**Kick-off memo: end-Hall ion source for coating chambers**

Our coating customers need a broad beam of slow ions to clean substrates and densify growing films. We will build them a gridless end-Hall ion source with a filament cathode. Plan for 150 a year.

**Use**
- Substrates sit 300 to 900 mm away. Aim for about 1 A of ions at 40 to 120 eV.
- Chamber at 4e-4 mbar or below; 10 to 50 sccm of argon, oxygen or nitrogen.
- Beam axis anywhere from vertically up to horizontal.
- Full discharge power continuously, with no cooling water.

**Given interfaces**
- Supplies: filament 24 V, 20 A; anode 170 V, 5 A. The chamber feedthrough has four pins, one of them earth.
- Bracket: four 1/4-20 bolts on a 90 mm circle, open in the middle, one side left free for the cable.
- Gas: 1/8 NPT female port on the underside.

**Limits**
- At most 155 mm across and 210 mm long, cable excepted; at most 9 kg.
- No polymers, grease, zinc or brass in the vacuum.
- Live terminals shut in; 500 V DC insulation test, cold, anode to earth.

**Service**
- Filaments burn out within a shift or two. The cathode must come off by hand with less than 30 N.
- The source is cleaned on a bench. Taking it out may take two minutes, without undoing a lead or gas fitting.
- Gas lost at any connection that opens for service: below 1 sccm.

**Cost**
Factory cost of $2,400, with no tooling that 150 sets a year can't repay.

**Shop**
We have CNC mills and lathes, grinding, TIG welding, a press brake, rolls and a clean assembly room. Regular suppliers cover castings, wire erosion, technical ceramics, laser cutting, plating, springs, forgings, spinning, 3D printing and vacuum hardware.

# The design

## What the brief turns into

- **Heat.** The discharge is 170 V × 5 A = 850 W. A case of 140 mm by 164 mm has about 0.103 m² of outer surface. At an emissivity of 0.5 it must reach about 735 K, or 460 °C, to radiate that. This leaves out the power that the beam takes away and the filament heat that comes back. The anode and magnet inside run hotter.
- **Current.** If the whole discharge returns through one filament leg, that leg carries 20 + 5 = 25 A. The model enters its lead at 20 A; heating at 25 A is still to be worked out.
- **Wiring.** Two filament pins, one anode pin and earth use up the feedthrough.
- **Service.** The cathode comes off often and the body less often. The cable and gas line stay in the chamber.

## A field without a coil or water

| Option | Result |
|---|---|
| Coil | Needs feedthrough pins and a supply that don't exist |
| Samarium-cobalt magnet | Good to roughly 350 °C; the case alone is at 460 °C |
| Alnico 5 rod | Good to 538 °C; must be long for its width |

Alnico wins. The length limit leaves room for a 19 × 80 mm rod on the axis, 4.2 diameters long. Its flux spreads through the anode's cone to the pole piece and returns through shell and plug, all three in magnetic 430. The other structural pieces are nonmagnetic.

The rod can give at most 1.25 T × 284 mm² = 0.35 mWb. A shell wall of 1.2 mm has a section of 523 mm², so it carries 0.67 T, well below saturation. A 6 mm tube would add about 2.1 kg and take the source to 10 kg, over the limit. The shell is therefore rolled sheet.

## Three units that plug together

A one-piece source would need four lugs and a gas fitting undone for each cleaning. Instead, a socket stays on the bracket, a body plugs into it, and a cathode plugs into the body.

For holding the body down, I weigh three ways:

- **A bayonet on the body** would twist it while three off-centre pins are in their contacts.
- **Clamps outside the shell** with 12.7 mm knobs would make it about 165 mm wide, over the 155 mm allowed.
- **Two long screws inside the shell**, turned from the front, fit. I choose these.

Each rod travels 6.5 mm, or 8.2 turns. Its 10-32 thread leaves a parking thread in the plug and runs 5 mm into the socket. Its shoulder then presses a disc spring in the plug with an estimated 330 N, so the long hot shank carries no clamp load. Released, the rod's 8 mm body can't pass the pole piece's 5.3 mm hole, so it stays captive. A 1/8 in set screw locks each knob on its rod's flat and ends 1.5 mm below the knurl; a 1/4 in one would stand 1.7 mm proud, where the fingers turn it.

With the axis horizontal, the body's 65 N acts about 70 mm from the joint, or 4.6 N m. The two rods resist about 660 N × 70 mm = 46 N m.

Three 6 mm dowels, unevenly spaced, guide the body. A body turned wrongly stands on their tips, clear of the contacts. Each contact floats 0.8 mm each way in the socket, together with its insulators, and centres itself on its plug pin.

## A gas joint with no seal to replace

Polymers are ruled out, and a crushed metal gasket would be new at every cleaning. The flat faces of socket and plug are therefore the joint. A moat round the port drains leakage away from the contacts.

Gas then rises through a looped tube of 1.78 mm bore and fills a ring channel. It leaves by four 1.6 mm orifices and passes twelve 5.5 mm holes in the reflector to reach the anode's throat.

## Anode and filament

The anode's cone opens from 19 to 41.5 mm, and the pole piece's aperture is 76 mm. Front and back supports clamp the anode, standing on alumina.

The filament coil is 12 turns of 0.5 mm tungsten, about 243 mm of wire. At 0.77 µΩ m hot, that is 0.95 Ω, or 19 V at 20 A. The legs' 77 mm of wire, if as hot, takes 6 V more: 25 V before the leads, over the supply's 24 V, so the coil must lose a turn or two.

Screwed cathode clamps would need a tool at the chamber. Instead, each support has four slit fingers that a band on the cathode pin spreads by 0.1 mm each. That gives about 3.4 N a finger, and about 5 N to pull each support off at a friction of 0.35.

## Live parts and growth

Alumina insulators work in pairs from both sides of each plate. With all play to one side, an insulated shank stays about 1.2 mm from its plate. Disc springs keep these joints tight when the steel outgrows the alumina, except at the cathode rods' upper ends, which have none. Those slacken about 0.04 mm hot and must get springs too.

The 304 tie rods outgrow the 430 shell: 7e-6 × 120 mm × 440 K = 0.37 mm, even at equal temperature. The short rods' shoulders start 0.2 mm under the pole piece. After that they lift it, while conical washers hold it on them and its 2.5 mm spigot stays in the shell.

Under the socket, a cover stands 1.5 mm from the live studs. The leads leave through the rim. A retainer squeezes each by 0.4 mm and then seats on metal, so it can't crush the insulation.

## Pieces for 150 sets

Pressed or cast parts would need tools that this volume repays slowly, and cast plates would still need their faces and holes cut. Only the insulators get dies: one size serves 18 places, a shorter one 12.

| Pieces | Material | Process and what it asks |
|---|---|---|
| Socket, support plate, back support | 304 | Turn, mill, drill; through or vented holes |
| Plug | 430 | Same |
| Pole piece | 430 | Turn from a laser-cut blank |
| Front support | 304 | Same |
| Anode | 304 | Turn; cone and throat in one chucking |
| Shell | 430 | Laser, roll, weld; one wall thickness |
| Reflector, baffle, cover, retainer | 304 | Laser; flat shapes |
| Rods, knobs, contacts, cathode pins | 304 | Turn from bar |
| Plug pins | Nickel alloy 625 | Turn, slit; springy when hot |
| Cathode supports | 316LN | Turn, slit, knurl |
| Insulators | Alumina | Press, fire, grind; no undercut |
| Gas tube | 304 | Bend |
| Filament | Tungsten | Wind warm |

Gold plating on the cathode rods, contacts, plug pins, nuts and hot screws stops threads seizing without grease.

**Bought:** magnet, dowels, tube fittings, alloy 718 springs, lugs, nuts, screws and the door's hot-surface sign. The power cable is nickel-clad copper in mica and glass; the anode lead is nickel wire in alumina beads.

## Order of assembly

1. Fit plug pins, cathode rods, long tie rods, lower gas fitting, hold-down disc springs and the anode lead's lower lug to the plug, then magnet and gas tube.
2. Build baffle, reflector and upper fitting onto the support plate. Lower it over the rods, passing the anode lead through its hole.
3. Add cathode pins, short tie rods, back support, anode and front support.
4. Drop in the hold-down rods. Fit shell, pole piece, washers, nuts and knobs, then magnetise.
5. Build the socket with its dowels, contacts, cable, retainer and cover.
6. Plug in the body, then the cathode.

## Check against the brief

| Target | Verdict |
|---|---|
| 155 × 210 mm | Met: 140 × 188.4 mm, knobs raised or down |
| 9 kg | Met: about 7.9 kg from volumes |
| Bracket, gas port, four pins | Met: four 1/4-20 on 90 mm, 1/8 NPT female, four leads |
| Vertical to horizontal | Met on clamp force; spring force to be tested hot |
| 850 W without water | To be tested: magnet estimated at 520 °C against 538 °C; the cable's 450 °C is below the case's 460 °C, so unless the socket proves cooler, it must start as beaded nickel wire |
| 1 A at 40 to 120 eV, 300 to 900 mm away; 10 to 50 sccm at 4e-4 mbar | To be tested |
| 24 V, 20 A filament | Not shown: up to 25 V before the leads; to be tested with a shorter coil |
| Cathode off below 30 N | About 10 N for the pair cold; to be tested after heating |
| Body out in two minutes | To be tested; two knobs, 8.2 turns each, no lead or fitting |
| Gas loss below 1 sccm | To be tested; estimate 0.5 sccm |
| Terminals shut in | Met for the wired terminals: the cover's 16 mm vent opens into a room 7.5 mm high, too low for a finger; missed for the contacts, which are bare when the body is off, and for the cathode, which always is. Before release, the chamber's door needs a tested interlock that cuts both supplies and discharges them to earth before a hand can reach in |
| 500 V insulation | To be tested |
| Vacuum materials | Met: steel, nickel, copper, gold, tungsten, Alnico, alumina; mica and glass baked free of binder |
| $2,400 | Not costed; quotes needed before release, also for the dies' payback on 4,500 insulators a year; served by sheet and bar stock, shared insulators and bought hardware; the only dies are the insulators' two |

Weak spots that stay open:

- The magnet's heat margin is thin. Above 538 °C, the case needs a finish that radiates better.
- The springs on the anode's carrier screws run near alloy 718's limit and are changed with the insulators.
- The reflector's 1 mm gaps may let about half the gas pass round the anode. If ions fall short, they must narrow.
- The hot pole piece lifts a few tenths off the shell, which puts a gap in the flux path. The field lost is to be worked out.

Two hazards I don't accept, and both must be settled before release:

- The bare contacts and cathode, and the anode, which a finger can reach through the pole piece, depend on the door's interlock. Still to be worked out are its switch and lock, how it cuts both supplies, and how long they take to discharge.
- Knobs, cathode and case can be touched only when cold, which adds a wait to each filament change. A hot-surface sign for the chamber's door is packed with each source. The manual must also give a cooling time, still to be measured from full power until all three are safe to hold.

The model has neither the interlock, the sign nor the cooling time.

design.py (build123d, millimetres) builds the pieces and their assembly, and ends with product, the parts list, where each made piece names the folder of its shop programs. Part 1 of 2:

FILE: design.py
"""Gridless end-Hall ion source: a socket, a body that plugs into it, and a plug-in filament cathode."""
from collections import namedtuple
from math import acos, asin, cos, degrees, pi, radians, sin, tan

from build123d import *


STEEL, MAGNETIC, ALUMINA, TUNGSTEN = "stainless steel 304", "stainless steel 430", "ceramic Al2O3", "tungsten"
SPRINGY, STRONG = "nickel alloy 625", "stainless steel 316LN"  # fingers that keep their force when hot
BLASTED = "#7d7868 bead-blasted stainless steel"

# Unified threads
Thread = namedtuple("Thread", "name d pitch drill clear")
NO4 = Thread("4-40", 2.84, 0.635, 2.25, 3.2)
NO6 = Thread("6-32", 3.51, 0.794, 2.7, 3.8)
NO10 = Thread("10-32", 4.83, 0.794, 4.05, 5.3)
CLAMP = Thread("1/4-28", 6.35, 0.907, 5.45, 6.8)
MOUNT = Thread("1/4-20", 6.35, 1.27, 5.1, 6.8)
PORT = Thread("1/8 NPT", 10.1, 0.941, 8.75, 16)  # the pipe tap's 1:16 taper is taken at its mean size
EDGE = 0.4  # broken edges
LEAD_IN = 0.6  # chamfer that starts a thread or a pin
POINT = 118  # drill point

# Bought hardware
NUT_AF, NUT_H = 9.53, 3.2
CLAMP_NUT_AF, CLAMP_NUT_H = 11.11, 5.6
RETAINING_NUT_TURNS, CATHODE_NUT_TURNS = (-5, 12), (25, 0)
WASHER_D, WASHER_T = 15.5, 0.8
LOCK_D, LOCK_T = 8.5, 1.2
CONICAL_D, CONICAL_BORE, CONICAL_H = 11.1, 5.6, 0.5  # pressed 0.3 from its free height, with 220 N; drawn flat
SPRING_D, SPRING_BORE, SPRING_H = 10, 5.2, 0.55  # pressed 0.2 from its free height, with 330 N; drawn flat
HEADS = {NO4: (4.65, 2.38), NO10: (7.92, 3.97)}  # cap screws: head and key
INCH = 25.4
SCREWS = {"Anode screw": (NO10, 1), "Reflector screw": (NO10, 1.25), "Terminal screw": (NO10, 0.375), "Baffle screw": (NO4, 0.25)}  # lengths
SET_SCREW_L, SET_SCREW_KEY = 3.18, 1.59  # ends below the knob's knurl
FLAT_SCREW_L, FLAT_HEAD_D, FLAT_HEAD_H, FLAT_HEAD_ANGLE = 6.35, 5.4, 1.2, 90
MAGNET_D, MAGNET_L = 19, 80
DOWEL_D, DOWEL_L, DOWEL_PROUD, DOWEL_PRESS, DOWEL_NOSE, DOWEL_TIP = 6, 40, 30, 0.025, 6, 2
FITTING_STUD, FITTING_SEAT, FITTING_H, FITTING_BORE = 6, 6, 18.7, 2.3
EARTH_SCREW_L, BUTTON_D, BUTTON_H, BUTTON_KEY = 6.35, 9.2, 2.6, 3.18
Lug = namedtuple("Lug", "reach barrel_d barrel_l rise")  # rise: from the ring's back to the barrel's axis
LIGHT_LUG, HEAVY_LUG, LUG_T = Lug(12, 4, 5, 2), Lug(14, 5.6, 6.5, 1.2), 0.8

# Places round the axis
ROD_R = 57
TIE_ANGLES, CATHODE_ANGLES, KNOB_ANGLES = (0, 180), (45, 225), (315, 135)
SCREW_R, CLAMP_ANGLES = 43.5, (45, 135, 225, 315)
CARRY_ANGLES, LEAD_ANGLE = (0, 90, 180, 270), 112.5
REFLECTOR_R, REFLECTOR_ANGLES = 31, (15, 135, 255)
BAFFLE_R, BAFFLE_ANGLES = 15, (45, 225)
ANODE_PIN_R, ANODE_PIN_ANGLE = 35, 135
GAS_R, GAS_ANGLE, EARTH_R, EARTH_ANGLE = 25, 315, 30, 0
DOWEL_R, DOWEL_ANGLES = 46, (75, 195, 330)  # uneven, so that a body turned wrongly stands on the tips, clear of the contacts
MOUNT_PCD, MOUNT_ANGLES = 90, (0, 90, 180, 270)

# Case
DIA, HEIGHT = 140, 164
SOCKET_T, PLUG_RIM = 12.5, 14
PLUG_T, SHELL_WALL, SHELL_PLAY, SEAM = 25, 1.2, 0.7, 0.1
POLE_RIM, APERTURE, LIP = 3.5, 76, 0.5
POLE_T, POLE_BEVEL, POLE_HOLE = 6, 5.5, 13
NOTCH_DEPTH, NOTCH_ANGLE = 0.8, KNOB_ANGLES[0]
WELL_D, WEB, PIN_HOLE, MAGNET_SEAT, MAGNET_PLAY = 16, 2.5, 7.8, 8, 0.5
PARK_Z, PARK_THREAD, TIE_THREAD, SPRING_SEAT_D = 5.5, 5, 12, 10.5
GUIDE_W, GUIDE_SLIDE, GUIDE_LEAD, GUIDE_LAND, GUIDE_RELIEF = 6.25, 1, 2, 1, 12

# Socket
FLOAT_WEB, FLOAT_HOLE = 2, 9.2  # each contact's two insulators meet neck to neck in this hole and float 0.8 each way
LUG_ROOM, LEAD_WAY_W, LEAD_WAY_Z, LEAD_ROOM_D, LIVE_GAP = 12, 8, 9, 30, 1.5
EARTH_SEAT_W, EARTH_SEAT_L, EARTH_Z = 12, 10, 7
COVER_D, COVER_T, COVER_PLAY, COVER_BORE = 134, 1.5, 0.5, 16
PORT_THREAD, LAND_D, MOAT_D, MOAT_DEPTH, DRAIN_D = 8.5, 20, 30, 1, 3

# Power cable: it leaves the socket's rim at the back; its places are (along its way out, to the left)
FILAMENT_AMPS, ANODE_AMPS = 20, 5
Gauge = namedtuple("Gauge", "name d groove")
HEAVY, LIGHT = Gauge("AWG10", 4.6, 5), Gauge("AWG14", 3.5, 4)
Lead = namedtuple("Lead", "net gauge colour amps lane free fan bends")  # free: its length from lug to retainer; fan: from there to the sleeve
LEADS = {"fil1": Lead("FILAMENT 1", HEAVY, "black", FILAMENT_AMPS, -9, 76, 42.5, [(4, -9)]),
         "fil2": Lead("FILAMENT 2", HEAVY, "white", FILAMENT_AMPS, 3, 99, 41.2, [(-1, 2)]),
         "anode": Lead("ANODE", LIGHT, "red", ANODE_AMPS, 9, 81, 42.5, [(7, 3), (8, 29), (30, 28), (48, 9)]),
         "earth": Lead("PE", HEAVY, "green-yellow", 0, -3, 71, 41.2, [(-1, -3)])}
CABLE_ANGLE, SLEEVE_R, SLEEVE_L = 112.5, 100, 50
LEAD_ROOM, ROOM_CORNER = [(56, -12), (56, 12), (49, 12), (37, 31), (4, 31), (4, -14), (13, -35), (27, -12)], 4.5
OUTLET = [(80, -12), (80, 12), (62, 12), (62, -12)]
RETAINER_R, RETAINER_SPAN, RETAINER_W, RETAINER_T, SQUEEZE, GROOVE_L = 59, 30, 9.5, 3, 0.4, 16

# Anode lead: nickel wire in alumina beads, drawn as one smooth cable
BEAD_D, ANODE_LEAD_L, LUG_TURNS, LEAD_HOLE_R, LEAD_HOLE_ANGLE = 4, 123, (345, 48), 60, 87
ANODE_LEAD_BEND = [(12, 15, 45), (3, 60, 78)]

# Insulators
INSULATOR_D, INSULATOR_BORE, INSULATOR_NECK, INSULATOR_HOLE = 12, 5.1, 7.6, 8
TALL, TALL_NECK, SHORT, SHORT_NECK = 5, 3, 2.5, 1.1

# Anode and its supports
ANODE_SUNK, MOUTH, THROAT, ANODE_H, THROAT_H = 22, 41.5, 19, 21, 4
ANODE_D, ANODE_FOOT_D, ANODE_FOOT_H, SEAT_PLAY = 66, 46, 5, 0.6
FRONT_BORE, FRONT_LIP = 63, 2
FRONT_D, FRONT_T, FRONT_HOLE = 133, 4, 13
BACK_D, BACK_T, BACK_BORE, HEAD_POCKET_D, HEAD_POCKET_H = 99, 9, 40, 12, 5.5

# Support plate and gas path
PLATE_D, PLATE_T, HUB_D, HUB_T, PLATE_HOLE, LEAD_HOLE_D, INSULATOR_SEAT_D = 135, 7, 76, 16, 9, 11, 12.5
BOSS_D, MANIFOLD_D, LEDGE_DEPTH, CHANNEL_IN, CHANNEL_OUT, CHANNEL_DEPTH = 24, 47, 5, 35, 45, 10
BAFFLE_D, BAFFLE_BORE, BAFFLE_T = 46.7, 24.4, 1
ORIFICES, ORIFICE_R, ORIFICE_D = 4, 19, 1.6
REFLECTOR_D, REFLECTOR_T, REFLECTOR_GAP = 72, 3, 1
JETS, JET_R, JET_D = 12, 17, 5.5
TUBE_D, TUBE_WALL, LOOP_R, LOOP_PITCH = 3.18, 0.7, 10, 5

# Rods and contacts
ROD_AF, POST_AF, POST_HOLE, POST_THREAD, VENT_D = 9.53, 7.94, 12, 9.5, 1.2
STUD_IN, TIE_STUD, TIE_GAP, RELIEF_W, RECESS = 10, 7, 0.2, 1.6, 0.5
PIN_PLAY, SPREAD, BAND_L, SLIT_W = 0.1, 0.2, 4, 0.6
PLUG_PIN_D, PLUG_PIN_BORE, PLUG_PIN_STUD, COLLAR_H = 5, 3.4, 8, 1.5
TIP_D, TIP_LEAD, TIP_LAND = 4.6, 1.2, 0.8
RUN_OUT = 5  # plain shank behind a thread
CONTACT_H, CONTACT_BORE, CONTACT_FLOOR, FUNNEL_D, FUNNEL_ANGLE = 9, 6, 1.5, 8.4, 60
CATHODE_PIN_L, CATHODE_PIN_SUNK = 26, 26
HOLD_D, HOLD_THREAD, HOLD_LIFT, HOLD_TRAVEL, HOLD_FLOAT = 8, 6.5, 1.5, 6.5, 3.5

# Knobs
KNURL_PITCH, KNURL_ROW, KNURL_DEPTH = 1.1, 0.8, 0.2
KNOB_D, KNOB_H, KNOB_GAP, SLOT_W, SLOT_DEPTH, STEM_SUNK = 12.7, 12.7, 7, 1.5, 1.5, 1.5
SET_SCREW_Z, KNOB_TURN = 4, -4
FLAT_DEPTH, FLAT_L, STEM_THREAD = 0.7, 4, 12.5

# Cathode
FLANGE_D, FLANGE_T, FLANGE_GAP, SUPPORT_D, SUPPORT_H, SUPPORT_STUD = 22, 3.3, 2.7, 12.3, 11.5, 6.5
SUPPORT_TURN = -15
FINGER_D, FINGER_BORE, FINGER_L, VENT_BORE = 6.4, 4.8, 20, 4.6
WIRE_D, COIL_R, COIL_PITCH, COIL_TURNS, KINK_R = 0.5, 3.2, 2.4, 12, 1
HOOK_R, HOOK_ANGLE, PILOT_D, PILOT_H = 5, 250, 9.4, 0.35

# Heights that follow
SHELL_Z = SOCKET_T + PLUG_RIM
SHELL_H = HEIGHT - POLE_RIM - SHELL_Z
SPIGOT_D = DIA - 2 * SHELL_WALL - SHELL_PLAY
PLUG_TOP = SOCKET_T + PLUG_T
POLE_Z = HEIGHT - POLE_T
ANODE_Z = HEIGHT - ANODE_SUNK - ANODE_H
FRONT_TOP = ANODE_Z + ANODE_H + FRONT_LIP
BACK_TOP = ANODE_Z + ANODE_FOOT_H
PLATE_TOP = BACK_TOP - BACK_T - TALL
PLATE_Z, HUB_Z = PLATE_TOP - PLATE_T, PLATE_TOP - HUB_T
REFLECTOR_Z = PLATE_TOP + REFLECTOR_GAP
MAGNET_Z = PLUG_TOP - MAGNET_SEAT
MAGNET_POCKET = MAGNET_Z + MAGNET_L + MAGNET_PLAY - HUB_Z
WELL_Z = PLUG_TOP - WEB - SHORT  # under the plug's lower insulators
COLLAR_Z = WELL_Z - SPRING_H  # under the plug pins' disc springs, which keep the threads that carry current tight when hot
TERMINAL_Z = SOCKET_T - 2 * SHORT_NECK - SHORT  # under the socket's lower insulators
SEAT_Z = SOCKET_T + PARK_Z + PARK_THREAD  # under the hold-down rods' disc springs
LUG_Z = PLUG_TOP + SHORT + NUT_H
SOCKET_LUG_Z = TERMINAL_Z - SPRING_H
LEAD_Z = SOCKET_LUG_Z - HEAVY_LUG.rise
RETAINER_TOP = COVER_T + RETAINER_T
PIN_Z = HEIGHT - CATHODE_PIN_SUNK
KNOB_Z = HEIGHT + KNOB_GAP
FLANGE_Z = HEIGHT + FLANGE_GAP
WIRE_Z = FLANGE_Z + FLANGE_T + SUPPORT_H + WIRE_D / 2
WASHER_Z = WIRE_Z + WIRE_D / 2

# Lengths that follow
LONG_TIE_L = PLATE_Z - PLUG_TOP
SHORT_TIE_L = POLE_Z - TIE_GAP - PLATE_TOP
SHORT_TIE_STUD = TIE_GAP + POLE_T + CONICAL_H + NUT_H + RECESS
CATHODE_ROD_L = PLATE_Z - TALL - PLUG_TOP - SHORT
CATHODE_ROD_STUD = 2 * TALL + PLATE_T + NUT_H + TIE_STUD
CATHODE_POST_L = PIN_Z - PLATE_TOP - TALL - NUT_H
CONTACT_STUD = SOCKET_T + SHORT - COVER_T - LIVE_GAP
PLUG_PIN_L = COLLAR_Z - SOCKET_T - SHORT - CONTACT_FLOOR - RECESS
PLUG_PIN_TOP = SPRING_H + 2 * SHORT + WEB + PLUG_PIN_STUD
HOLD_Z = SOCKET_T + HOLD_LIFT
HOLD_SHOULDER = SEAT_Z + SPRING_H + HOLD_TRAVEL - HOLD_Z
HOLD_BODY = POLE_Z - HOLD_FLOAT - HOLD_Z
HOLD_L = KNOB_Z + KNOB_H - STEM_SUNK - HOLD_Z
FLAT_Z = KNOB_Z + SET_SCREW_Z - HOLD_Z
POST_VENT_Z = POST_HOLE - VENT_D
STEM_L = FLANGE_Z - PIN_Z
VENT_Z = FLANGE_T + VENT_D
TUBE_L = HUB_Z - PLUG_TOP - 2 * FITTING_SEAT
COIL_L = COIL_TURNS * COIL_PITCH
NECK_ANGLE = degrees(acos(KINK_R / (HOOK_R + KINK_R)))
SKEW = degrees(asin(KINK_R / ROD_R))
LEG_L = ROD_R * cos(radians(SKEW)) - (HOOK_R + KINK_R) * sin(radians(NECK_ANGLE)) - KINK_R - COIL_L / 2
UP = (Align.CENTER, Align.CENTER, Align.MIN)


def spots(r, *angles):
    return [(r * cos(radians(a)), r * sin(radians(a))) for a in angles]


def beside_contacts(inward):
    return spots(ROD_R - inward, *CATHODE_ANGLES) + spots(ANODE_PIN_R - inward, ANODE_PIN_ANGLE)


def on_cable(*places):
    return [tuple(Vector(p).rotate(Axis.Z, CABLE_ANGLE))[:2] for p in places]


def groove_top(gauge):
    return RETAINER_TOP + gauge.d - SQUEEZE


CONTACTS, LUG_ENDS = beside_contacts(0), beside_contacts(LUG_ROOM)
GAS, EARTH = spots(GAS_R, GAS_ANGLE), spots(EARTH_R, EARTH_ANGLE)
DRAINS = spots(GAS_R - (LAND_D + MOAT_D) / 4, GAS_ANGLE) + beside_contacts(WELL_D / 2)
DOWELS, MOUNTS, COVER_SCREWS = spots(DOWEL_R, *DOWEL_ANGLES), spots(MOUNT_PCD / 2, *MOUNT_ANGLES), spots(ROD_R, *TIE_ANGLES)
MANIFOLD_INLET = spots(GAS_R - LOOP_PITCH, GAS_ANGLE)
LEAD_HOLE = spots(LEAD_HOLE_R, LEAD_HOLE_ANGLE)
WAY_ENDS = LUG_ENDS[:2] + spots(EARTH_R - EARTH_SEAT_L, EARTH_ANGLE)
RETAINER_HOLES = spots(RETAINER_SPAN / 2, 90, 270)
RETAINER_SCREWS = on_cable(*[(RETAINER_R, y) for _, y in RETAINER_HOLES])


def disc(d, z0, z1, at=((0, 0),), mode=Mode.ADD):
    with Locations(*[(x, y, z0) for x, y in at]):
        Cylinder(d / 2, z1 - z0, align=UP, mode=mode)


def holes(d, z0, z1, at=((0, 0),)):
    disc(d, z0, z1, at, Mode.SUBTRACT)


def drilled(d, mouth, bottom):
    """A blind hole on the axis, with the drill's point."""
    holes(d, min(mouth, bottom), max(mouth, bottom))
    countersink(d, POINT, bottom, 1 if bottom > mouth else -1)


def vent(z):
    with Locations(Plane.XZ.shift_origin((0, 0, z))):
        Cylinder(VENT_D / 2, SUPPORT_D, align=UP, mode=Mode.SUBTRACT)


def notch(height):
    """The index mark: a 90 degree vee down the rim."""
    with Locations(Rot(0, 0, NOTCH_ANGLE) * Pos(DIA / 2 - NOTCH_DEPTH, 0) * Rot(0, 0, -45)):
        Box(POLE_RIM, POLE_RIM, height, align=Align.MIN, mode=Mode.SUBTRACT)


def channel(inner, outer, top, depth, at=((0, 0),)):
    with BuildSketch(Plane.XY.offset(top)) as ring:
        with Locations(*at):
            Circle(outer / 2)
            Circle(inner / 2, mode=Mode.SUBTRACT)
    extrude(ring.sketch, -depth, mode=Mode.SUBTRACT)


def countersink(d, angle, face, way, at=((0, 0),)):
    """way: 1 if it goes up from the face, -1 if down."""
    with Locations(*[Pos(x, y, face) * Rot(180 * (way < 0), 0, 0) for x, y in at]):
        Cone(d / 2, 0, d / 2 / tan(radians(angle / 2)), align=UP, mode=Mode.SUBTRACT)


def knurl(d, z0, z1):
    """Diamond knurl: staggered rows of pyramids whose tips lie on the diameter."""
    teeth, rows, floor = round(pi * d / KNURL_PITCH), round((z1 - z0) / KNURL_ROW), d / 2 - KNURL_DEPTH
    rise = (z1 - z0) / rows
    with BuildPart() as tooth:
        with BuildSketch(Plane.YZ.offset(floor - KNURL_DEPTH / 5)):
            Polygon(*[(0.45 * KNURL_PITCH * x, 0.9 * rise * y) for x, y in spots(1, 0, 90, 180, 270)], align=None)
        loft([tooth.pending_faces[0], Vertex(d / 2, 0, 0)])
    holes(d, z0, z1)
    disc(2 * floor, z0, z1)
    with Locations(*[Pos(0, 0, z0 + row * rise) * Rot(0, 0, 360 * (k + row / 2) / teeth) for row in range(1, rows) for k in range(teeth)]):
        add(tooth.part)


def slits(z0, z1):
    with Locations(Pos(0, 0, z0), Pos(0, 0, z0) * Rot(0, 0, 90)):
        Box(FINGER_D + 1, SLIT_W, z1 - z0, align=UP, mode=Mode.SUBTRACT)


def bevel(size, *circles):
    """Chamfers the round edges about the axis that are given as (diameter, height)."""
    chamfer([e for e in edges().filter_by(GeomType.CIRCLE) for d, z in circles
             if abs(e.radius - d / 2) < 0.001 and (e.arc_center - Vector(0, 0, z)).length < 0.001], size)


def hexagon(af, z0, z1):
    with BuildPart() as bar:
        with BuildSketch(Plane.XY.offset(z0)):
            RegularPolygon(af / 2, 6, major_radius=False)
        extrude(amount=z1 - z0)
    return bar.part


def root(thread):
    return round(thread.d - 1.3 * thread.pitch, 1)


def relief(thread, z0, z1):
    """The groove that lets a thread be screwed home to its shoulder."""
    holes(thread.d, z0, z1)
    disc(root(thread), z0, z1)


def make_socket():
    """Stays in the chamber. Its flat face, clamped to the plug's, is the gas joint; a moat round the port drains what seeps out."""
    with BuildPart() as socket:
        disc(DIA, 0, SOCKET_T)
        bevel(EDGE, (DIA, 0), (DIA, SOCKET_T))
        notch(SOCKET_T)
        holes(COVER_D + COVER_PLAY, 0, COVER_T)
        holes(LEAD_ROOM_D, 0, LEAD_WAY_Z)
        holes(FLOAT_HOLE, 0, SOCKET_T, CONTACTS)
        with BuildSketch():  # room for a ring lug beside each terminal
            for terminal, end in zip(CONTACTS, LUG_ENDS):
                SlotCenterPoint((Vector(terminal) + Vector(end)) / 2, end, WELL_D)
        extrude(amount=SOCKET_T - FLOAT_WEB, mode=Mode.SUBTRACT)
        with BuildSketch():  # ways for the filament and earth leads, to the middle
            for end in WAY_ENDS:
                SlotCenterPoint(Vector(end) / 2, end, LEAD_WAY_W)
        extrude(amount=LEAD_WAY_Z, mode=Mode.SUBTRACT)
        with BuildSketch():  # room for the bends that let the contacts float, with no lead across another, and the outlet in the rim
            for corners in (LEAD_ROOM, OUTLET):
                Polygon(*on_cable(*corners), align=None)
            fillet(vertices(), ROOM_CORNER)
        extrude(amount=LEAD_WAY_Z, mode=Mode.SUBTRACT)
        with BuildSketch():  # the earth lug's seat
            SlotCenterPoint(Vector(EARTH[0]) / 2, EARTH[0], EARTH_SEAT_W)
        extrude(amount=EARTH_Z, mode=Mode.SUBTRACT)
        with BuildSketch():  # the cable retainer's seat
            SlotCenterPoint(*spots(RETAINER_R, CABLE_ANGLE), RETAINER_SCREWS[0], RETAINER_W + COVER_PLAY)
        extrude(amount=RETAINER_TOP, mode=Mode.SUBTRACT)
        with BuildSketch(Plane.YZ.rotated((0, 0, CABLE_ANGLE)).offset(RETAINER_R)):  # a groove a lead; its ends are rounded by hand
            for lead in LEADS.values():
                with Locations((lead.lane, 0)):
                    SlotOverall(2 * groove_top(lead.gauge), lead.gauge.groove, rotation=90)
        extrude(amount=GROOVE_L / 2, both=True, mode=Mode.SUBTRACT)
        holes(NO10.d, 0, SOCKET_T, spots(ROD_R, *KNOB_ANGLES))
        holes(NO10.d, 0, SOCKET_T, EARTH)  # 10-32 UNF, for the earth wire's screw
        holes(MOUNT.d, 0, SOCKET_T, MOUNTS)  # 1/4-20 UNC, for the chamber's bracket
        holes(PORT.d, 0, COVER_T + PORT_THREAD, GAS)  # 1/8 NPT, for the feed tube's connector
        holes(PORT.drill, 0, SOCKET_T, GAS)
        channel(LAND_D, MOAT_D, SOCKET_T, MOAT_DEPTH, GAS)
        holes(DRAIN_D, 0, SOCKET_T, DRAINS)  # vent the moat and the plug's three wells
        holes(NO4.d, 0, SOCKET_T, COVER_SCREWS + RETAINER_SCREWS)
        holes(DOWEL_D - DOWEL_PRESS, 0, SOCKET_T, DOWELS)
    return socket.part


def make_socket_cover():
    """Shuts the terminals and leads in; the hole in its middle vents them."""
    with BuildPart() as cover:
        disc(COVER_D, 0, COVER_T)
        holes(COVER_BORE, 0, COVER_T)
        for d, places in ((MOUNT.clear, MOUNTS), (PORT.clear, GAS), (NO4.clear, COVER_SCREWS)):
            holes(d, 0, COVER_T, places)
        countersink(FLAT_HEAD_D, FLAT_HEAD_ANGLE, 0, 1, COVER_SCREWS)
    return cover.part


def make_cable_retainer():
    """The strain relief. Screwed home on its seat, it squeezes each lead into its groove by a set amount, and can't crush the mica."""
    with BuildPart() as retainer:
        with BuildSketch():
            SlotCenterToCenter(RETAINER_SPAN, RETAINER_W, rotation=90)
        extrude(amount=RETAINER_T)
        holes(NO4.clear, 0, RETAINER_T, RETAINER_HOLES)
        countersink(FLAT_HEAD_D, FLAT_HEAD_ANGLE, 0, 1, RETAINER_HOLES)
    return retainer.part


def make_plug():
    """The body's base and the magnet's back pole."""
    with BuildPart() as plug:
        disc(DIA, 0, PLUG_RIM)
        disc(SPIGOT_D, PLUG_RIM, PLUG_T)
        bevel(EDGE, (DIA, 0), (SPIGOT_D, PLUG_T))
        notch(PLUG_T)
        holes(MAGNET_D + MAGNET_PLAY, PLUG_T - MAGNET_SEAT, PLUG_T)
        holes(PIN_HOLE, 0, PLUG_T, CONTACTS)
        holes(WELL_D, 0, PLUG_T - WEB, CONTACTS)
        holes(NO10.d, 0, PLUG_T, spots(ROD_R, *TIE_ANGLES, *KNOB_ANGLES))
        holes(NO10.clear, 0, PLUG_T - TIE_THREAD, spots(ROD_R, *TIE_ANGLES))
        holes(NO10.clear, 0, PARK_Z, spots(ROD_R, *KNOB_ANGLES))
        holes(SPRING_SEAT_D, PARK_Z + PARK_THREAD, PLUG_T, spots(ROD_R, *KNOB_ANGLES))
        holes(NO10.drill, 0, PLUG_T, GAS)
        holes(NO10.d, PLUG_T - POST_THREAD, PLUG_T, GAS)
        for width, depth, taper in ((GUIDE_W + 2 * GUIDE_LEAD, GUIDE_LEAD, 45), (GUIDE_W, GUIDE_LEAD + GUIDE_LAND, 0)):
            with BuildSketch():  # radial slots with a short land: the body may tilt 8 degrees or grow, and can't bind on the alignment pins
                for centre, end in zip(DOWELS, spots(DOWEL_R + GUIDE_SLIDE, *DOWEL_ANGLES)):
                    SlotCenterPoint(centre, end, width)
            extrude(amount=depth, taper=taper, mode=Mode.SUBTRACT)
        holes(GUIDE_RELIEF, GUIDE_LEAD + GUIDE_LAND, PLUG_T, DOWELS)
    return plug.part


def make_shell():
    """Returns the flux from the pole piece to the plug."""
    with BuildPart() as shell:
        disc(DIA, 0, SHELL_H)
        holes(DIA - 2 * SHELL_WALL, 0, SHELL_H)
        with Locations((0, DIA / 2)):  # the butt-welded seam at the back is drawn as a slit
            Box(SEAM, 4 * SHELL_WALL, SHELL_H, align=UP, mode=Mode.SUBTRACT)
    return shell.part


def make_pole_piece():
    with BuildPart() as pole:
        disc(SPIGOT_D, 0, POLE_T - POLE_RIM)
        disc(DIA, POLE_T - POLE_RIM, POLE_T)
        bevel(EDGE, (DIA, POLE_T), (SPIGOT_D, 0))
        holes(APERTURE, 0, POLE_T)
        Cone(APERTURE / 2 + POLE_BEVEL, APERTURE / 2, POLE_T - LIP, align=UP, mode=Mode.SUBTRACT)
        bevel(EDGE / 2, (APERTURE, POLE_T))
        notch(POLE_T)
        holes(NO10.clear, 0, POLE_T, spots(ROD_R, *TIE_ANGLES, *KNOB_ANGLES))
        holes(POLE_HOLE, 0, POLE_T, spots(ROD_R, *CATHODE_ANGLES))
    return pole.part


def make_support_plate():
    """Caps the magnet, and holds the ring manifold that feeds the reflector's holes."""
    with BuildPart() as plate:
        disc(HUB_D, 0, HUB_T - PLATE_T)
        disc(PLATE_D, HUB_T - PLATE_T, HUB_T)
        bevel(EDGE, (HUB_D, 0), (PLATE_D, HUB_T - PLATE_T), (PLATE_D, HUB_T))
        channel(BOSS_D, MANIFOLD_D, HUB_T, LEDGE_DEPTH)
        channel(CHANNEL_IN, CHANNEL_OUT, HUB_T, CHANNEL_DEPTH)
        holes(MAGNET_D + MAGNET_PLAY, 0, MAGNET_POCKET)
        holes(NO10.clear, 0, HUB_T, spots(ROD_R, *TIE_ANGLES))
        holes(PLATE_HOLE, 0, HUB_T, spots(ROD_R, *KNOB_ANGLES))
        holes(LEAD_HOLE_D, 0, HUB_T, LEAD_HOLE)  # passes the anode lead with its lug on
        holes(INSULATOR_HOLE, 0, HUB_T, spots(ROD_R, *CATHODE_ANGLES) + spots(REFLECTOR_R, *REFLECTOR_ANGLES))
        holes(INSULATOR_SEAT_D, HUB_T + REFLECTOR_GAP - TALL, HUB_T, spots(REFLECTOR_R, *REFLECTOR_ANGLES))
        holes(NO10.d, 0, HUB_T, spots(SCREW_R, *CARRY_ANGLES) + MANIFOLD_INLET)
        holes(NO4.d, 0, HUB_T, spots(BAFFLE_R, *BAFFLE_ANGLES))
    return plate.part


def make_baffle():
    """The lid of the gas channel; its orifices share the flow out evenly under the reflector's holes."""
    with BuildPart() as baffle:
        disc(BAFFLE_D, 0, BAFFLE_T)
        holes(BAFFLE_BORE, 0, BAFFLE_T)
        holes(NO4.clear, 0, BAFFLE_T, spots(BAFFLE_R, *BAFFLE_ANGLES))
        with PolarLocations(ORIFICE_R, ORIFICES):
            Hole(ORIFICE_D / 2)
    return baffle.part


def make_reflector():
    """Floats electrically between two narrow gaps, which let some gas by; it spreads the gas and shields the magnet."""
    with BuildPart() as reflector:
        disc(REFLECTOR_D, 0, REFLECTOR_T)
        holes(NO10.clear, 0, REFLECTOR_T, spots(REFLECTOR_R, *REFLECTOR_ANGLES))
        with PolarLocations(JET_R, JETS):
            Hole(JET_D / 2)
    return reflector.part


def make_back_support():
    """Stands on insulators at anode potential; its pockets clear the reflector's screws."""
    with BuildPart() as back:
        disc(BACK_D, 0, BACK_T)
        holes(BACK_BORE, 0, BACK_T)
        holes(ANODE_FOOT_D + SEAT_PLAY, BACK_T - ANODE_FOOT_H - RECESS, BACK_T)
        bevel(EDGE, (BACK_D, 0), (BACK_D, BACK_T), (ANODE_FOOT_D + SEAT_PLAY, BACK_T))
        holes(INSULATOR_HOLE, 0, BACK_T, spots(SCREW_R, *CARRY_ANGLES))
        holes(NO10.d, 0, BACK_T, spots(SCREW_R, *CLAMP_ANGLES, LEAD_ANGLE))
        holes(HEAD_POCKET_D, 0, HEAD_POCKET_H, spots(REFLECTOR_R, *REFLECTOR_ANGLES))
    return back.part


def make_anode():
    with BuildPart() as anode:
        with BuildSketch(Plane.XZ):
            Polygon((THROAT / 2, 0), (ANODE_FOOT_D / 2, 0), (ANODE_FOOT_D / 2, ANODE_FOOT_H), (ANODE_D / 2, ANODE_FOOT_H),
                    (ANODE_D / 2, ANODE_H), (MOUTH / 2, ANODE_H), (THROAT / 2, THROAT_H), align=None)
        revolve(axis=Axis.Z)
        bevel(EDGE, (ANODE_FOOT_D, 0), (ANODE_D, ANODE_FOOT_H), (ANODE_D, ANODE_H))
    return anode.part


def make_front_support():
    with BuildPart() as front:
        disc(FRONT_D, 0, FRONT_T)
        holes(FRONT_BORE, 0, FRONT_T)
        bevel(FRONT_LIP - EDGE / 2, (FRONT_BORE, FRONT_T))
        holes(ANODE_D + SEAT_PLAY, 0, FRONT_T - FRONT_LIP)
        holes(NO10.clear, 0, FRONT_T, spots(SCREW_R, *CLAMP_ANGLES))
        holes(FRONT_HOLE, 0, FRONT_T, spots(ROD_R, *TIE_ANGLES, *CATHODE_ANGLES, *KNOB_ANGLES))
    return front.part


def make_insulator(height=TALL, neck=TALL_NECK):
    with BuildPart() as insulator:
        disc(INSULATOR_D, 0, height)
        disc(INSULATOR_NECK, -neck, 0)
        holes(INSULATOR_BORE, -neck, height)
        bevel(EDGE, (INSULATOR_D, 0), (INSULATOR_D, height))
    return insulator.part


def make_short_insulator():
    return make_insulator(SHORT, SHORT_NECK)


def make_long_tie_rod():
    top = LONG_TIE_L + PLATE_T + TIE_STUD
    with BuildPart() as rod:
        disc(NO10.d, -STUD_IN, top)
        bevel(LEAD_IN, (NO10.d, -STUD_IN), (NO10.d, top))
        relief(NO10, -RELIEF_W, 0)
        add(hexagon(ROD_AF, 0, LONG_TIE_L))
    return rod.part


def post(length, af=POST_AF):
    """A hexagon post that screws onto a stud like a nut; its blind hole is vented."""
    add(hexagon(af, 0, length))
    holes(NO10.d, 0, POST_THREAD)
    drilled(NO10.drill, 0, POST_HOLE)
    vent(POST_VENT_Z)


def make_short_tie_rod():
    """Cold, its nut holds the pole piece on the shell; hot, it outgrows the shell, and the conical washer holds the pole piece on its shoulder."""
    with BuildPart() as rod:
        post(SHORT_TIE_L)
        disc(NO10.d, SHORT_TIE_L, SHORT_TIE_L + SHORT_TIE_STUD)
        bevel(LEAD_IN, (NO10.d, SHORT_TIE_L + SHORT_TIE_STUD))
    return rod.part


def make_cathode_pin():
    """A slim pin, and at its foot a band that spreads the support's fingers."""
    slim, band, tip = FINGER_BORE - PIN_PLAY, CATHODE_POST_L + BAND_L, CATHODE_POST_L + CATHODE_PIN_L
    with BuildPart() as rod:
        post(CATHODE_POST_L)
        disc(FINGER_BORE + SPREAD, CATHODE_POST_L, band)
        with Locations((0, 0, band)):
            Cone((FINGER_BORE + SPREAD) / 2, slim / 2, LEAD_IN, align=UP)
        disc(slim, band, tip)
        bevel(LEAD_IN, (slim, tip))
    return rod.part


def make_cathode_rod():
    top = CATHODE_ROD_L + CATHODE_ROD_STUD
    with BuildPart() as rod:
        post(CATHODE_ROD_L, ROD_AF)
        disc(NO10.d, CATHODE_ROD_L, top)
        bevel(LEAD_IN, (NO10.d, top))
    return rod.part


def make_plug_pin():
    """Four spring fingers, sunk in the plug's well; only their tips touch the contact, with 4 to 5 N each, so the pin may tilt in it."""
    crown = CONTACT_BORE + SPREAD
    with BuildPart() as pin:
        disc(NO10.d, 0, PLUG_PIN_TOP)
        bevel(LEAD_IN, (NO10.d, PLUG_PIN_TOP))
        add(hexagon(POST_AF, -COLLAR_H, 0))
        disc(PLUG_PIN_D, TIP_LEAD - PLUG_PIN_L, -COLLAR_H)
        disc(crown, TIP_LEAD - PLUG_PIN_L, TIP_LEAD + TIP_LAND - PLUG_PIN_L)
        with Locations((0, 0, -PLUG_PIN_L)):
            Cone(TIP_D / 2, crown / 2, TIP_LEAD, align=UP)
        drilled(PLUG_PIN_BORE, -PLUG_PIN_L, -COLLAR_H)
        slits(-PLUG_PIN_L, -COLLAR_H - EDGE)
    return pin.part


def make_contact():
    """A solid cup with a funnel, which centres itself on its pin."""
    with BuildPart() as contact:
        disc(NO10.d, -CONTACT_STUD, 0)  # 10-32 UNF terminal, long enough for a ring lug between disc spring and nut
        bevel(LEAD_IN, (NO10.d, -CONTACT_STUD))
        add(hexagon(ROD_AF, 0, CONTACT_H))
        holes(CONTACT_BORE, CONTACT_FLOOR, CONTACT_H)
        countersink(FUNNEL_D, FUNNEL_ANGLE, CONTACT_H, -1)
    return contact.part


def make_hold_down_rod():
    """A captive screw: its thread leaves the plug as its chamfer enters the socket, and runs in until its shoulder clamps the plug
    through a disc spring. The long hot shank carries no load, and the knob stays just clear of the pole piece."""
    with BuildPart() as rod:
        disc(NO10.d, 0, HOLD_THREAD)
        relief(NO10, HOLD_THREAD, HOLD_SHOULDER)
        disc(HOLD_D, HOLD_SHOULDER, HOLD_BODY)
        disc(NO10.d, HOLD_BODY, HOLD_L)
        bevel(LEAD_IN, (NO10.d, 0), (NO10.d, HOLD_L))
        with Locations((0, FLAT_DEPTH - NO10.d, FLAT_Z)):
            Box(NO10.d, NO10.d, FLAT_L, mode=Mode.SUBTRACT)
    return rod.part


def make_knob():
    """Screwed onto the rod; the set screw locks it on the rod's flat."""
    with BuildPart() as knob:
        disc(KNOB_D, 0, KNOB_H)
        bevel(EDGE, (KNOB_D, 0), (KNOB_D, KNOB_H))
        knurl(KNOB_D, LEAD_IN, KNOB_H - LEAD_IN)
        holes(NO10.d, 0, KNOB_H)
        bevel(LEAD_IN, (NO10.d, KNOB_H))
        with Locations((0, 0, KNOB_H)):
            Box(KNOB_D, SLOT_W, 2 * SLOT_DEPTH, mode=Mode.SUBTRACT)
        with Locations(Plane.XZ.shift_origin((0, 0, SET_SCREW_Z))):
            Cylinder(NO6.d / 2, KNOB_D, align=UP, mode=Mode.SUBTRACT)
    return knob.part


def make_cathode_support():
    """Its four fingers grip the cathode pin with about 5 N of friction; its flange shades the hole in the pole piece."""
    seat = FLANGE_T + SUPPORT_H
    with BuildPart() as support:
        disc(FINGER_D, -STEM_L, 0)
        disc(FLANGE_D, 0, FLANGE_T)
        disc(SUPPORT_D, FLANGE_T, seat)
        disc(CLAMP.d, seat, seat + SUPPORT_STUD)
        disc(PILOT_D, seat, seat + PILOT_H)  # lower than the wire: it centres the hook under the washer's face
        relief(CLAMP, seat + PILOT_H, seat + PILOT_H + RELIEF_W)
        bevel(EDGE, (FLANGE_D, 0), (FLANGE_D, FLANGE_T))
        bevel(LEAD_IN, (CLAMP.d, seat + SUPPORT_STUD))
        knurl(FLANGE_D, LEAD_IN, FLANGE_T - LEAD_IN)
        holes(FINGER_BORE, -STEM_L, CATHODE_PIN_L + 1 - STEM_L)
        drilled(VENT_BORE, -STEM_L, VENT_Z + VENT_D)
        bevel(EDGE, (FINGER_BORE, -STEM_L))
        vent(VENT_Z)
        slits(-STEM_L, FINGER_L - STEM_L)
    return support.part


def make_gas_tube():
    """Straight ends along z, and one loop that takes up growth."""
    loop = Plane((0, LOOP_R, TUBE_L / 2), (0, -1, 0), (-1, 0, 0)) * Helix(LOOP_PITCH, LOOP_PITCH, LOOP_R)
    with BuildSketch(Plane.XY.offset(TUBE_L / 2)) as section:
        Circle(TUBE_D / 2)
        Circle(TUBE_D / 2 - TUBE_WALL, mode=Mode.SUBTRACT)
    with BuildPart() as tube:
        sweep(section.sketch, loop, is_frenet=True)
        extrude(section.sketch, -TUBE_L / 2)
        extrude(Pos(-LOOP_PITCH, 0, 0) * section.sketch, TUBE_L / 2)
    return tube.part


def filament_leg():
    with BuildLine() as leg:
        bent = JernArc((-COIL_L / 2, 0), (0, -1), KINK_R, -90)
        straight = PolarLine(bent @ 1, LEG_L, 180)
        neck = JernArc(straight @ 1, straight % 1, KINK_R, -NECK_ANGLE)
        JernArc(neck @ 1, neck % 1, HOOK_R, HOOK_ANGLE)
    return leg.line


def make_filament():
    """A coil along x that stands on two level legs; each leg ends in a hook round its support's pilot."""
    coil = Plane((-COIL_L / 2, 0, COIL_R), (0, 0, -1), (1, 0, 0)) * Helix(COIL_PITCH, COIL_L, COIL_R)
    with BuildSketch(Plane((-COIL_L / 2, 0, 0), z_dir=(0, 1, 0))) as section:
        Circle(WIRE_D / 2)
    with BuildPart() as wire:
        end = sweep(section.sketch, filament_leg())
        sweep(section.sketch, coil, is_frenet=True)
        add(end.rotate(Axis.Z, 180))
    return wire.part


def make_nut(thread=NO10, af=NUT_AF, height=NUT_H):
    with BuildPart() as nut:
        disc(1.2 * af, 0, height)
        bevel(0.11 * af, (1.2 * af, 0), (1.2 * af, height))
        add(hexagon(af, 0, height), mode=Mode.INTERSECT)
        holes(thread.d, 0, height)
        bevel(EDGE, (thread.d, height))
    return nut.part


def make_cap_screw(name):
    thread, inches = SCREWS[name]
    (head, key), length = HEADS[thread], inches * INCH
    with BuildPart() as screw:
        disc(thread.d, -length, 0)
        disc(head, 0, thread.d)
        bevel(EDGE, (thread.d, -length), (head, thread.d))
        add(hexagon(key, thread.d / 2, thread.d), mode=Mode.SUBTRACT)
    return screw.part


def make_cover_screw():
    shoulder = FLAT_HEAD_D / 2 - FLAT_HEAD_H * tan(radians(FLAT_HEAD_ANGLE / 2))
    with BuildPart() as screw:
        Cone(FLAT_HEAD_D / 2, shoulder, FLAT_HEAD_H, align=UP)
        disc(NO4.d, FLAT_HEAD_H, FLAT_SCREW_L)
        bevel(EDGE, (NO4.d, FLAT_SCREW_L))
        Box(FLAT_HEAD_D, SLIT_W, FLAT_HEAD_H, mode=Mode.SUBTRACT)
    return screw.part


def make_earth_screw():
    with BuildPart() as screw:
        disc(BUTTON_D, 0, BUTTON_H)
        fillet(edges().sort_by(Axis.Z)[-1], BUTTON_H - EDGE)
        disc(NO10.d, -EARTH_SCREW_L, 0)
        bevel(EDGE, (NO10.d, -EARTH_SCREW_L))
        add(hexagon(BUTTON_KEY, BUTTON_H / 3, BUTTON_H), mode=Mode.SUBTRACT)
    return screw.part


def make_set_screw():
    with BuildPart() as screw:
        disc(NO6.d, 0, SET_SCREW_L)
        bevel(EDGE, (NO6.d, 0), (NO6.d, SET_SCREW_L))
        add(hexagon(SET_SCREW_KEY, SET_SCREW_L - 2, SET_SCREW_L), mode=Mode.SUBTRACT)
    return screw.part


def make_washer(d, bore, thickness, split=False):
    with BuildPart() as washer:
        disc(d, 0, thickness)
        holes(bore, 0, thickness)
        if split:
            with Locations((d / 2, 0)):
                Box(d, EDGE, thickness, align=UP, mode=Mode.SUBTRACT)
    return washer.part


def make_tube_fitting():
    with BuildPart() as fitting:  # body, ferrule and nut as one
        disc(NO10.d, -FITTING_STUD, 0)
        disc(POST_AF, 0, FITTING_H)
        add(hexagon(NUT_AF, 0, FITTING_SEAT - 2))
        add(hexagon(CLAMP_NUT_AF, FITTING_SEAT, FITTING_H - 2))
        holes(FITTING_BORE, -FITTING_STUD, FITTING_H)
        holes(TUBE_D, FITTING_SEAT, FITTING_H)
    return fitting.part


def make_ring_terminal(size=LIGHT_LUG):
    with BuildPart() as lug:  # the crimped barrel is drawn round and full of wire
        with BuildSketch():
            Circle(NUT_AF / 2)
            Rectangle(size.reach - size.barrel_l / 2, size.barrel_d - LUG_T, align=(Align.MIN, Align.CENTER))
            Circle(NO10.clear / 2, mode=Mode.SUBTRACT)
        extrude(amount=LUG_T)
        with BuildSketch(Plane.YZ.offset(size.reach)), Locations((0, size.rise)):
            Circle(size.barrel_d / 2)
        extrude(amount=-size.barrel_l)
    return lug.part


def make_power_lug():
    """Its offset keeps the bare barrel midway between socket and cover, 1.6 mm or more from both."""
    return make_ring_terminal(HEAVY_LUG)


def make_magnet():
    with BuildPart() as magnet:
        disc(MAGNET_D, 0, MAGNET_L)
        bevel(EDGE, (MAGNET_D, 0), (MAGNET_D, MAGNET_L))
    return magnet.part


def make_alignment_pin():
    with BuildPart() as dowel:
        with BuildSketch(Plane.XZ):
            with BuildLine():
                shank = Polyline((DOWEL_TIP / 2, DOWEL_L), (0, DOWEL_L), (0, 0), (DOWEL_D / 2, 0), (DOWEL_D / 2, DOWEL_L - DOWEL_NOSE))
                TangentArc(shank @ 1, shank @ 0, tangent=(0, 1))
            make_face()
        revolve(axis=Axis.Z)
        bevel(EDGE, (DOWEL_D, 0))
    return dowel.part


def at(places, z, turn=0, down=False):
    return [Pos(x, y, z) * Rot(0, 0, turn) * Rot(180 * down, 0, 0) for x, y in places]


def stud(thread, z0, z1, place=(0, 0), male=True):
    return {"male": male, "d": thread.d, "pitch": thread.pitch, "from": [*place, z0], "to": [*place, z1]}


def tapped(thread, z0, z1, place=(0, 0)):
    return stud(thread, z0, z1, place, male=False)


def made(folder, *threads, material=STEEL, finish="stainless steel"):
    return {"folder": folder, "material": material, "finish": finish, "threads": threads}


def bought(name, *threads, **more):
    return {"bought": name, "material": "stainless steel 316", "finish": "stainless steel", "threads": threads, **more}


def gilt(name, *threads):
    return bought(f"{name}, gold-plated stainless", *threads, finish="gold")


def copies(name, first, last):
    return [f"{name}-{k}" for k in range(first, last + 1)]


def put(names, way=(0, 0, 1), travel=40):
    return {"put": names, "from": way, "travel": travel}


def crimped(lug, on, place, size, **more):
    """A wire's end in the barrel of a No. 10 ring, which is the M5 size too."""
    plane = Plane(place)
    return {"on": on, "drawn": lug, "by": "ring M5 bare nickel", "at": [*plane.from_local_coords((size.reach, 0, size.rise))],
            "out": [*plane.x_dir], "row": [*plane.z_dir], **more}

TURNING, LIFT, BELOW = ("Hold-down rod", "Knob", "Set screw"), 35, (0, 0, -1)
TIGHT, SLACK = -360 * HOLD_TRAVEL / NO10.pitch, 360 * HOLD_FLOAT / NO10.pitch

socket_steps = [
    {"put": ["Socket-1"]}, put(copies("Alignment pin", 1, 3) + copies("Short insulator", 1, 3)), put(copies("Contact", 1, 3)),
    put(copies("Short insulator", 4, 6), BELOW), put(copies("Disc spring", 1, 3), BELOW),
    put([*copies("Power lug", 1, 3), "Ring terminal-3"], BELOW), put([*copies("Terminal nut", 1, 3), "Lock washer-5"], BELOW),
    put(["Earth screw-1"], BELOW), put(["Cable retainer-1"], BELOW), put(copies("Cover screw", 3, 4), BELOW),
    put(["Socket cover-1"], BELOW), put(copies("Cover screw", 1, 2), BELOW)]
plate_steps = [
    {"put": ["Support plate-1"]}, put(["Baffle-1", *copies("Insulator", 5, 7)]), put(copies("Baffle screw", 1, 2)), put(["Reflector-1"]),
    put(copies("Reflector screw", 1, 3)), put(["Tube fitting-2", *copies("Insulator", 8, 10)], BELOW),
    put(copies("Disc spring", 6, 8), BELOW), put(copies("Nut", 3, 5), BELOW)]
plug_steps = [
    {"put": ["Plug-1"]}, put(["Tube fitting-1", *copies("Short insulator", 7, 9), *copies("Disc spring", 4, 5)]),
    put(copies("Short insulator", 10, 12), BELOW), put(copies("Disc spring", 13, 15), BELOW), put(copies("Plug pin", 1, 3), BELOW),
    put(["Nut-1", *copies("Long tie rod", 1, 2), *copies("Cathode rod", 1, 2)]), put(["Ring terminal-1"]), put(["Nut-2"]),
    put(["Magnet-1", "Gas tube-1", *copies("Insulator", 1, 2)], travel=100), put(["@plate"], travel=60), put(copies("Insulator", 3, 4)),
    put(copies("Nut", 6, 7)), put(copies("Short tie rod", 1, 2) + copies("Cathode pin", 1, 2))]
anode_steps = [
    put(copies("Insulator", 11, 14), travel=70), put(["Back support-1"], travel=70), put(["Ring terminal-2", *copies("Insulator", 15, 18)], travel=60),
    put(copies("Disc spring", 9, 12)), put(["Terminal screw-1", *copies("Anode screw", 1, 4)], travel=70), put(["Anode-1"], travel=60),
    put(["Front support-1"]), put(copies("Lock washer", 1, 4)), put(copies("Anode screw", 5, 8), travel=60)]  # 0.5 N m: the front support is their spring
case_steps = [
    put(copies("Hold-down rod", 1, 2), travel=180), put(["Shell-1"], travel=170), put(["Pole piece-1"]), put(copies("Conical washer", 1, 2)),
    put(copies("Retaining nut", 1, 2) + copies("Knob", 1, 2)),
    *[put([f"Set screw-{k}"], (*way, 0), 12) for k, way in enumerate(spots(1, KNOB_TURN - 90, KNOB_TURN + 90), 1)]]
cathode_steps = [
    {"put": copies("Cathode support", 1, 2)}, put(["Filament-1"]), put(copies("Cathode washer", 1, 2)), put(copies("Cathode nut", 1, 2))]

if __name__ == "__main__":
    ties, cathodes, knobs = (spots(ROD_R, *a) for a in (TIE_ANGLES, CATHODE_ANGLES, KNOB_ANGLES))
    clamps, carriers = spots(SCREW_R, *CLAMP_ANGLES), spots(SCREW_R, *CARRY_ANGLES)
    reflector_screws, terminal, anode_pin = spots(REFLECTOR_R, *REFLECTOR_ANGLES), spots(SCREW_R, LEAD_ANGLE), CONTACTS[2:]
    knob_places = [Pos(*p, KNOB_Z) * Rot(0, 0, KNOB_TURN + 180 * k) for k, p in enumerate(knobs)]
    support_places = [Pos(*p, FLANGE_Z) * Rot(0, 0, SUPPORT_TURN + 180 * (1 - k)) for k, p in enumerate(cathodes)]
    nut, cathode_nut = make_nut(), make_nut(CLAMP, CLAMP_NUT_AF, CLAMP_NUT_H)
    tall, short, knob, support = make_insulator(), make_short_insulator(), make_knob(), make_cathode_support()
    spring, lock_washer = make_washer(SPRING_D, SPRING_BORE, SPRING_H), make_washer(LOCK_D, INSULATOR_BORE, LOCK_T, split=True)
    socket_lugs = [Pos(*p, SOCKET_LUG_Z) * Rot(0, 0, a) * Rot(0, 180, 0) for p, a in zip(CONTACTS, (*CATHODE_ANGLES, ANODE_PIN_ANGLE))]
    heavy_lugs = socket_lugs[:2] + at(EARTH, EARTH_Z, EARTH_ANGLE + 180, down=True)
    light_lugs = at(anode_pin, LUG_Z, LUG_TURNS[0]) + at(terminal, BACK_TOP, LUG_TURNS[1]) + socket_lugs[2:]
    assembly = Compound(children=[
        make_socket(),  # Socket-1
        *[p * make_alignment_pin() for p in at(DOWELS, SOCKET_T + DOWEL_PROUD - DOWEL_L)],  # Alignment pin
        *[p * make_contact() for p in at(CONTACTS, SOCKET_T + SHORT)],  # Contact
        *[p * short for p in at(CONTACTS, SOCKET_T) + at(CONTACTS, TERMINAL_Z + SHORT, down=True)],  # Short insulator
        *[p * spring for p in at(CONTACTS, TERMINAL_Z, down=True) + at(knobs, SEAT_Z)],  # Disc spring
        *[p * nut for p in at(CONTACTS, SOCKET_LUG_Z - LUG_T, down=True)],  # Terminal nut
        make_socket_cover(),  # Socket cover-1
        *[p * make_cover_screw() for p in at(COVER_SCREWS, 0) + at(RETAINER_SCREWS, COVER_T)],  # Cover screw
        Rot(0, 0, CABLE_ANGLE) * Pos(RETAINER_R, 0, COVER_T) * make_cable_retainer(),  # Cable retainer-1
        *[p * make_earth_screw() for p in at(EARTH, EARTH_Z - LUG_T - LOCK_T, down=True)],  # Earth screw
        *[p * make_power_lug() for p in heavy_lugs],  # Power lug
        Pos(0, 0, SOCKET_T) * make_plug(),  # Plug-1
        *[p * short for p in at(CONTACTS, PLUG_TOP) + at(CONTACTS, PLUG_TOP - WEB, down=True)],  # Short insulator
        *[p * make_long_tie_rod() for p in at(ties, PLUG_TOP)],  # Long tie rod
        *[p * make_cathode_rod() for p in at(cathodes, PLUG_TOP + SHORT)],  # Cathode rod
        *[p * make_plug_pin() for p in at(CONTACTS, COLLAR_Z)],  # Plug pin
        *[p * nut for p in at(anode_pin, PLUG_TOP + SHORT) + at(anode_pin, LUG_Z + LUG_T)],  # Nut
        *[p * make_ring_terminal() for p in light_lugs],  # Ring terminal
        Pos(0, 0, MAGNET_Z) * make_magnet(),  # Magnet-1
        *[p * make_tube_fitting() for p in at(GAS, PLUG_TOP) + at(MANIFOLD_INLET, HUB_Z, down=True)],  # Tube fitting
        Pos(*GAS[0], PLUG_TOP + FITTING_SEAT) * Rot(0, 0, GAS_ANGLE) * make_gas_tube(),  # Gas tube-1
        Pos(0, 0, HUB_Z) * make_support_plate(),  # Support plate-1
        *[p * tall for p in at(cathodes, PLATE_Z, down=True) + at(cathodes, PLATE_TOP)],  # Insulator
        Pos(0, 0, PLATE_TOP - LEDGE_DEPTH) * make_baffle(),  # Baffle-1
        *[p * make_cap_screw("Baffle screw") for p in at(spots(BAFFLE_R, *BAFFLE_ANGLES), PLATE_TOP - LEDGE_DEPTH + BAFFLE_T)],  # Baffle screw
        Pos(0, 0, REFLECTOR_Z) * make_reflector(),  # Reflector-1
        *[p * tall for p in at(reflector_screws, REFLECTOR_Z - TALL) + at(reflector_screws, HUB_Z, down=True)],  # Insulator
        *[p * make_cap_screw("Reflector screw") for p in at(reflector_screws, REFLECTOR_Z + REFLECTOR_T)],  # Reflector screw
        *[p * spring for p in at(reflector_screws, HUB_Z - TALL, down=True) + at(carriers, BACK_TOP + TALL)],  # Disc spring
        *[p * spring for p in at(CONTACTS, WELL_Z, down=True)],  # Disc spring
        *[p * nut for p in at(reflector_screws, HUB_Z - TALL - SPRING_H, down=True)],  # Nut
        *[p * make_short_tie_rod() for p in at(ties, PLATE_TOP)],  # Short tie rod
        *[p * nut for p in at(cathodes, PLATE_TOP + TALL)],  # Nut
        *[p * make_cathode_pin() for p in at(cathodes, PIN_Z - CATHODE_POST_L)],  # Cathode pin
        Pos(0, 0, BACK_TOP - BACK_T) * make_back_support(),  # Back support-1
        *[p * tall for p in at(carriers, BACK_TOP - BACK_T, down=True) + at(carriers, BACK_TOP)],  # Insulator
        *[p * make_cap_screw("Anode screw") for p in at(carriers, BACK_TOP + TALL + SPRING_H) + at(clamps, FRONT_TOP + LOCK_T)],  # Anode screw
        Pos(*terminal[0], BACK_TOP + LUG_T) * make_cap_screw("Terminal screw"),  # Terminal screw-1
        Pos(0, 0, ANODE_Z) * make_anode(),  # Anode-1
        Pos(0, 0, FRONT_TOP - FRONT_T) * make_front_support(),  # Front support-1
        *[p * lock_washer for p in at(clamps, FRONT_TOP, -90) + at(EARTH, EARTH_Z - LUG_T, down=True)],  # Lock washer
        Pos(0, 0, SHELL_Z) * make_shell(),  # Shell-1
        Pos(0, 0, POLE_Z) * make_pole_piece(),  # Pole piece-1
        *[p * make_washer(CONICAL_D, CONICAL_BORE, CONICAL_H) for p in at(ties, HEIGHT)],  # Conical washer
        *[Pos(*p, HEIGHT + CONICAL_H) * Rot(0, 0, turn) * nut for p, turn in zip(ties, RETAINING_NUT_TURNS)],  # Retaining nut
        *[p * Pos(0, 0, HOLD_Z - KNOB_Z) * make_hold_down_rod() for p in knob_places],  # Hold-down rod
        *[p * knob for p in knob_places],  # Knob
        *[p * Pos(0, FLAT_DEPTH - NO10.d / 2, SET_SCREW_Z) * Rot(90, 0, 0) * make_set_screw() for p in knob_places],  # Set screw
        *[p * support for p in support_places],  # Cathode support
        Pos(0, 0, WIRE_Z) * Rot(0, 0, CATHODE_ANGLES[0] - SKEW) * make_filament(),  # Filament-1
        *[p * make_washer(WASHER_D, CLAMP.clear, WASHER_T) for p in at(cathodes, WASHER_Z)],  # Cathode washer
        *[Pos(*p, WASHER_Z + WASHER_T) * Rot(0, 0, turn) * cathode_nut for p, turn in zip(cathodes, CATHODE_NUT_TURNS)],  # Cathode nut
    ])

    # Nickel-clad copper strands in mica and glass, good to 450 C and baked free of binder. Outside, a glass braid bound with nickel wire gathers them.
    # The cable goes on to the chamber's feedthrough and is cut to suit; only its first stretch is drawn
    outward, inward = ([*way, 0] for way in on_cable((1, 0), (-1, 0)))
    sleeve_start, sleeve_end = ([*p, LEAD_Z] for p in on_cable((SLEEVE_R, 0), (SLEEVE_R + SLEEVE_L, 0)))
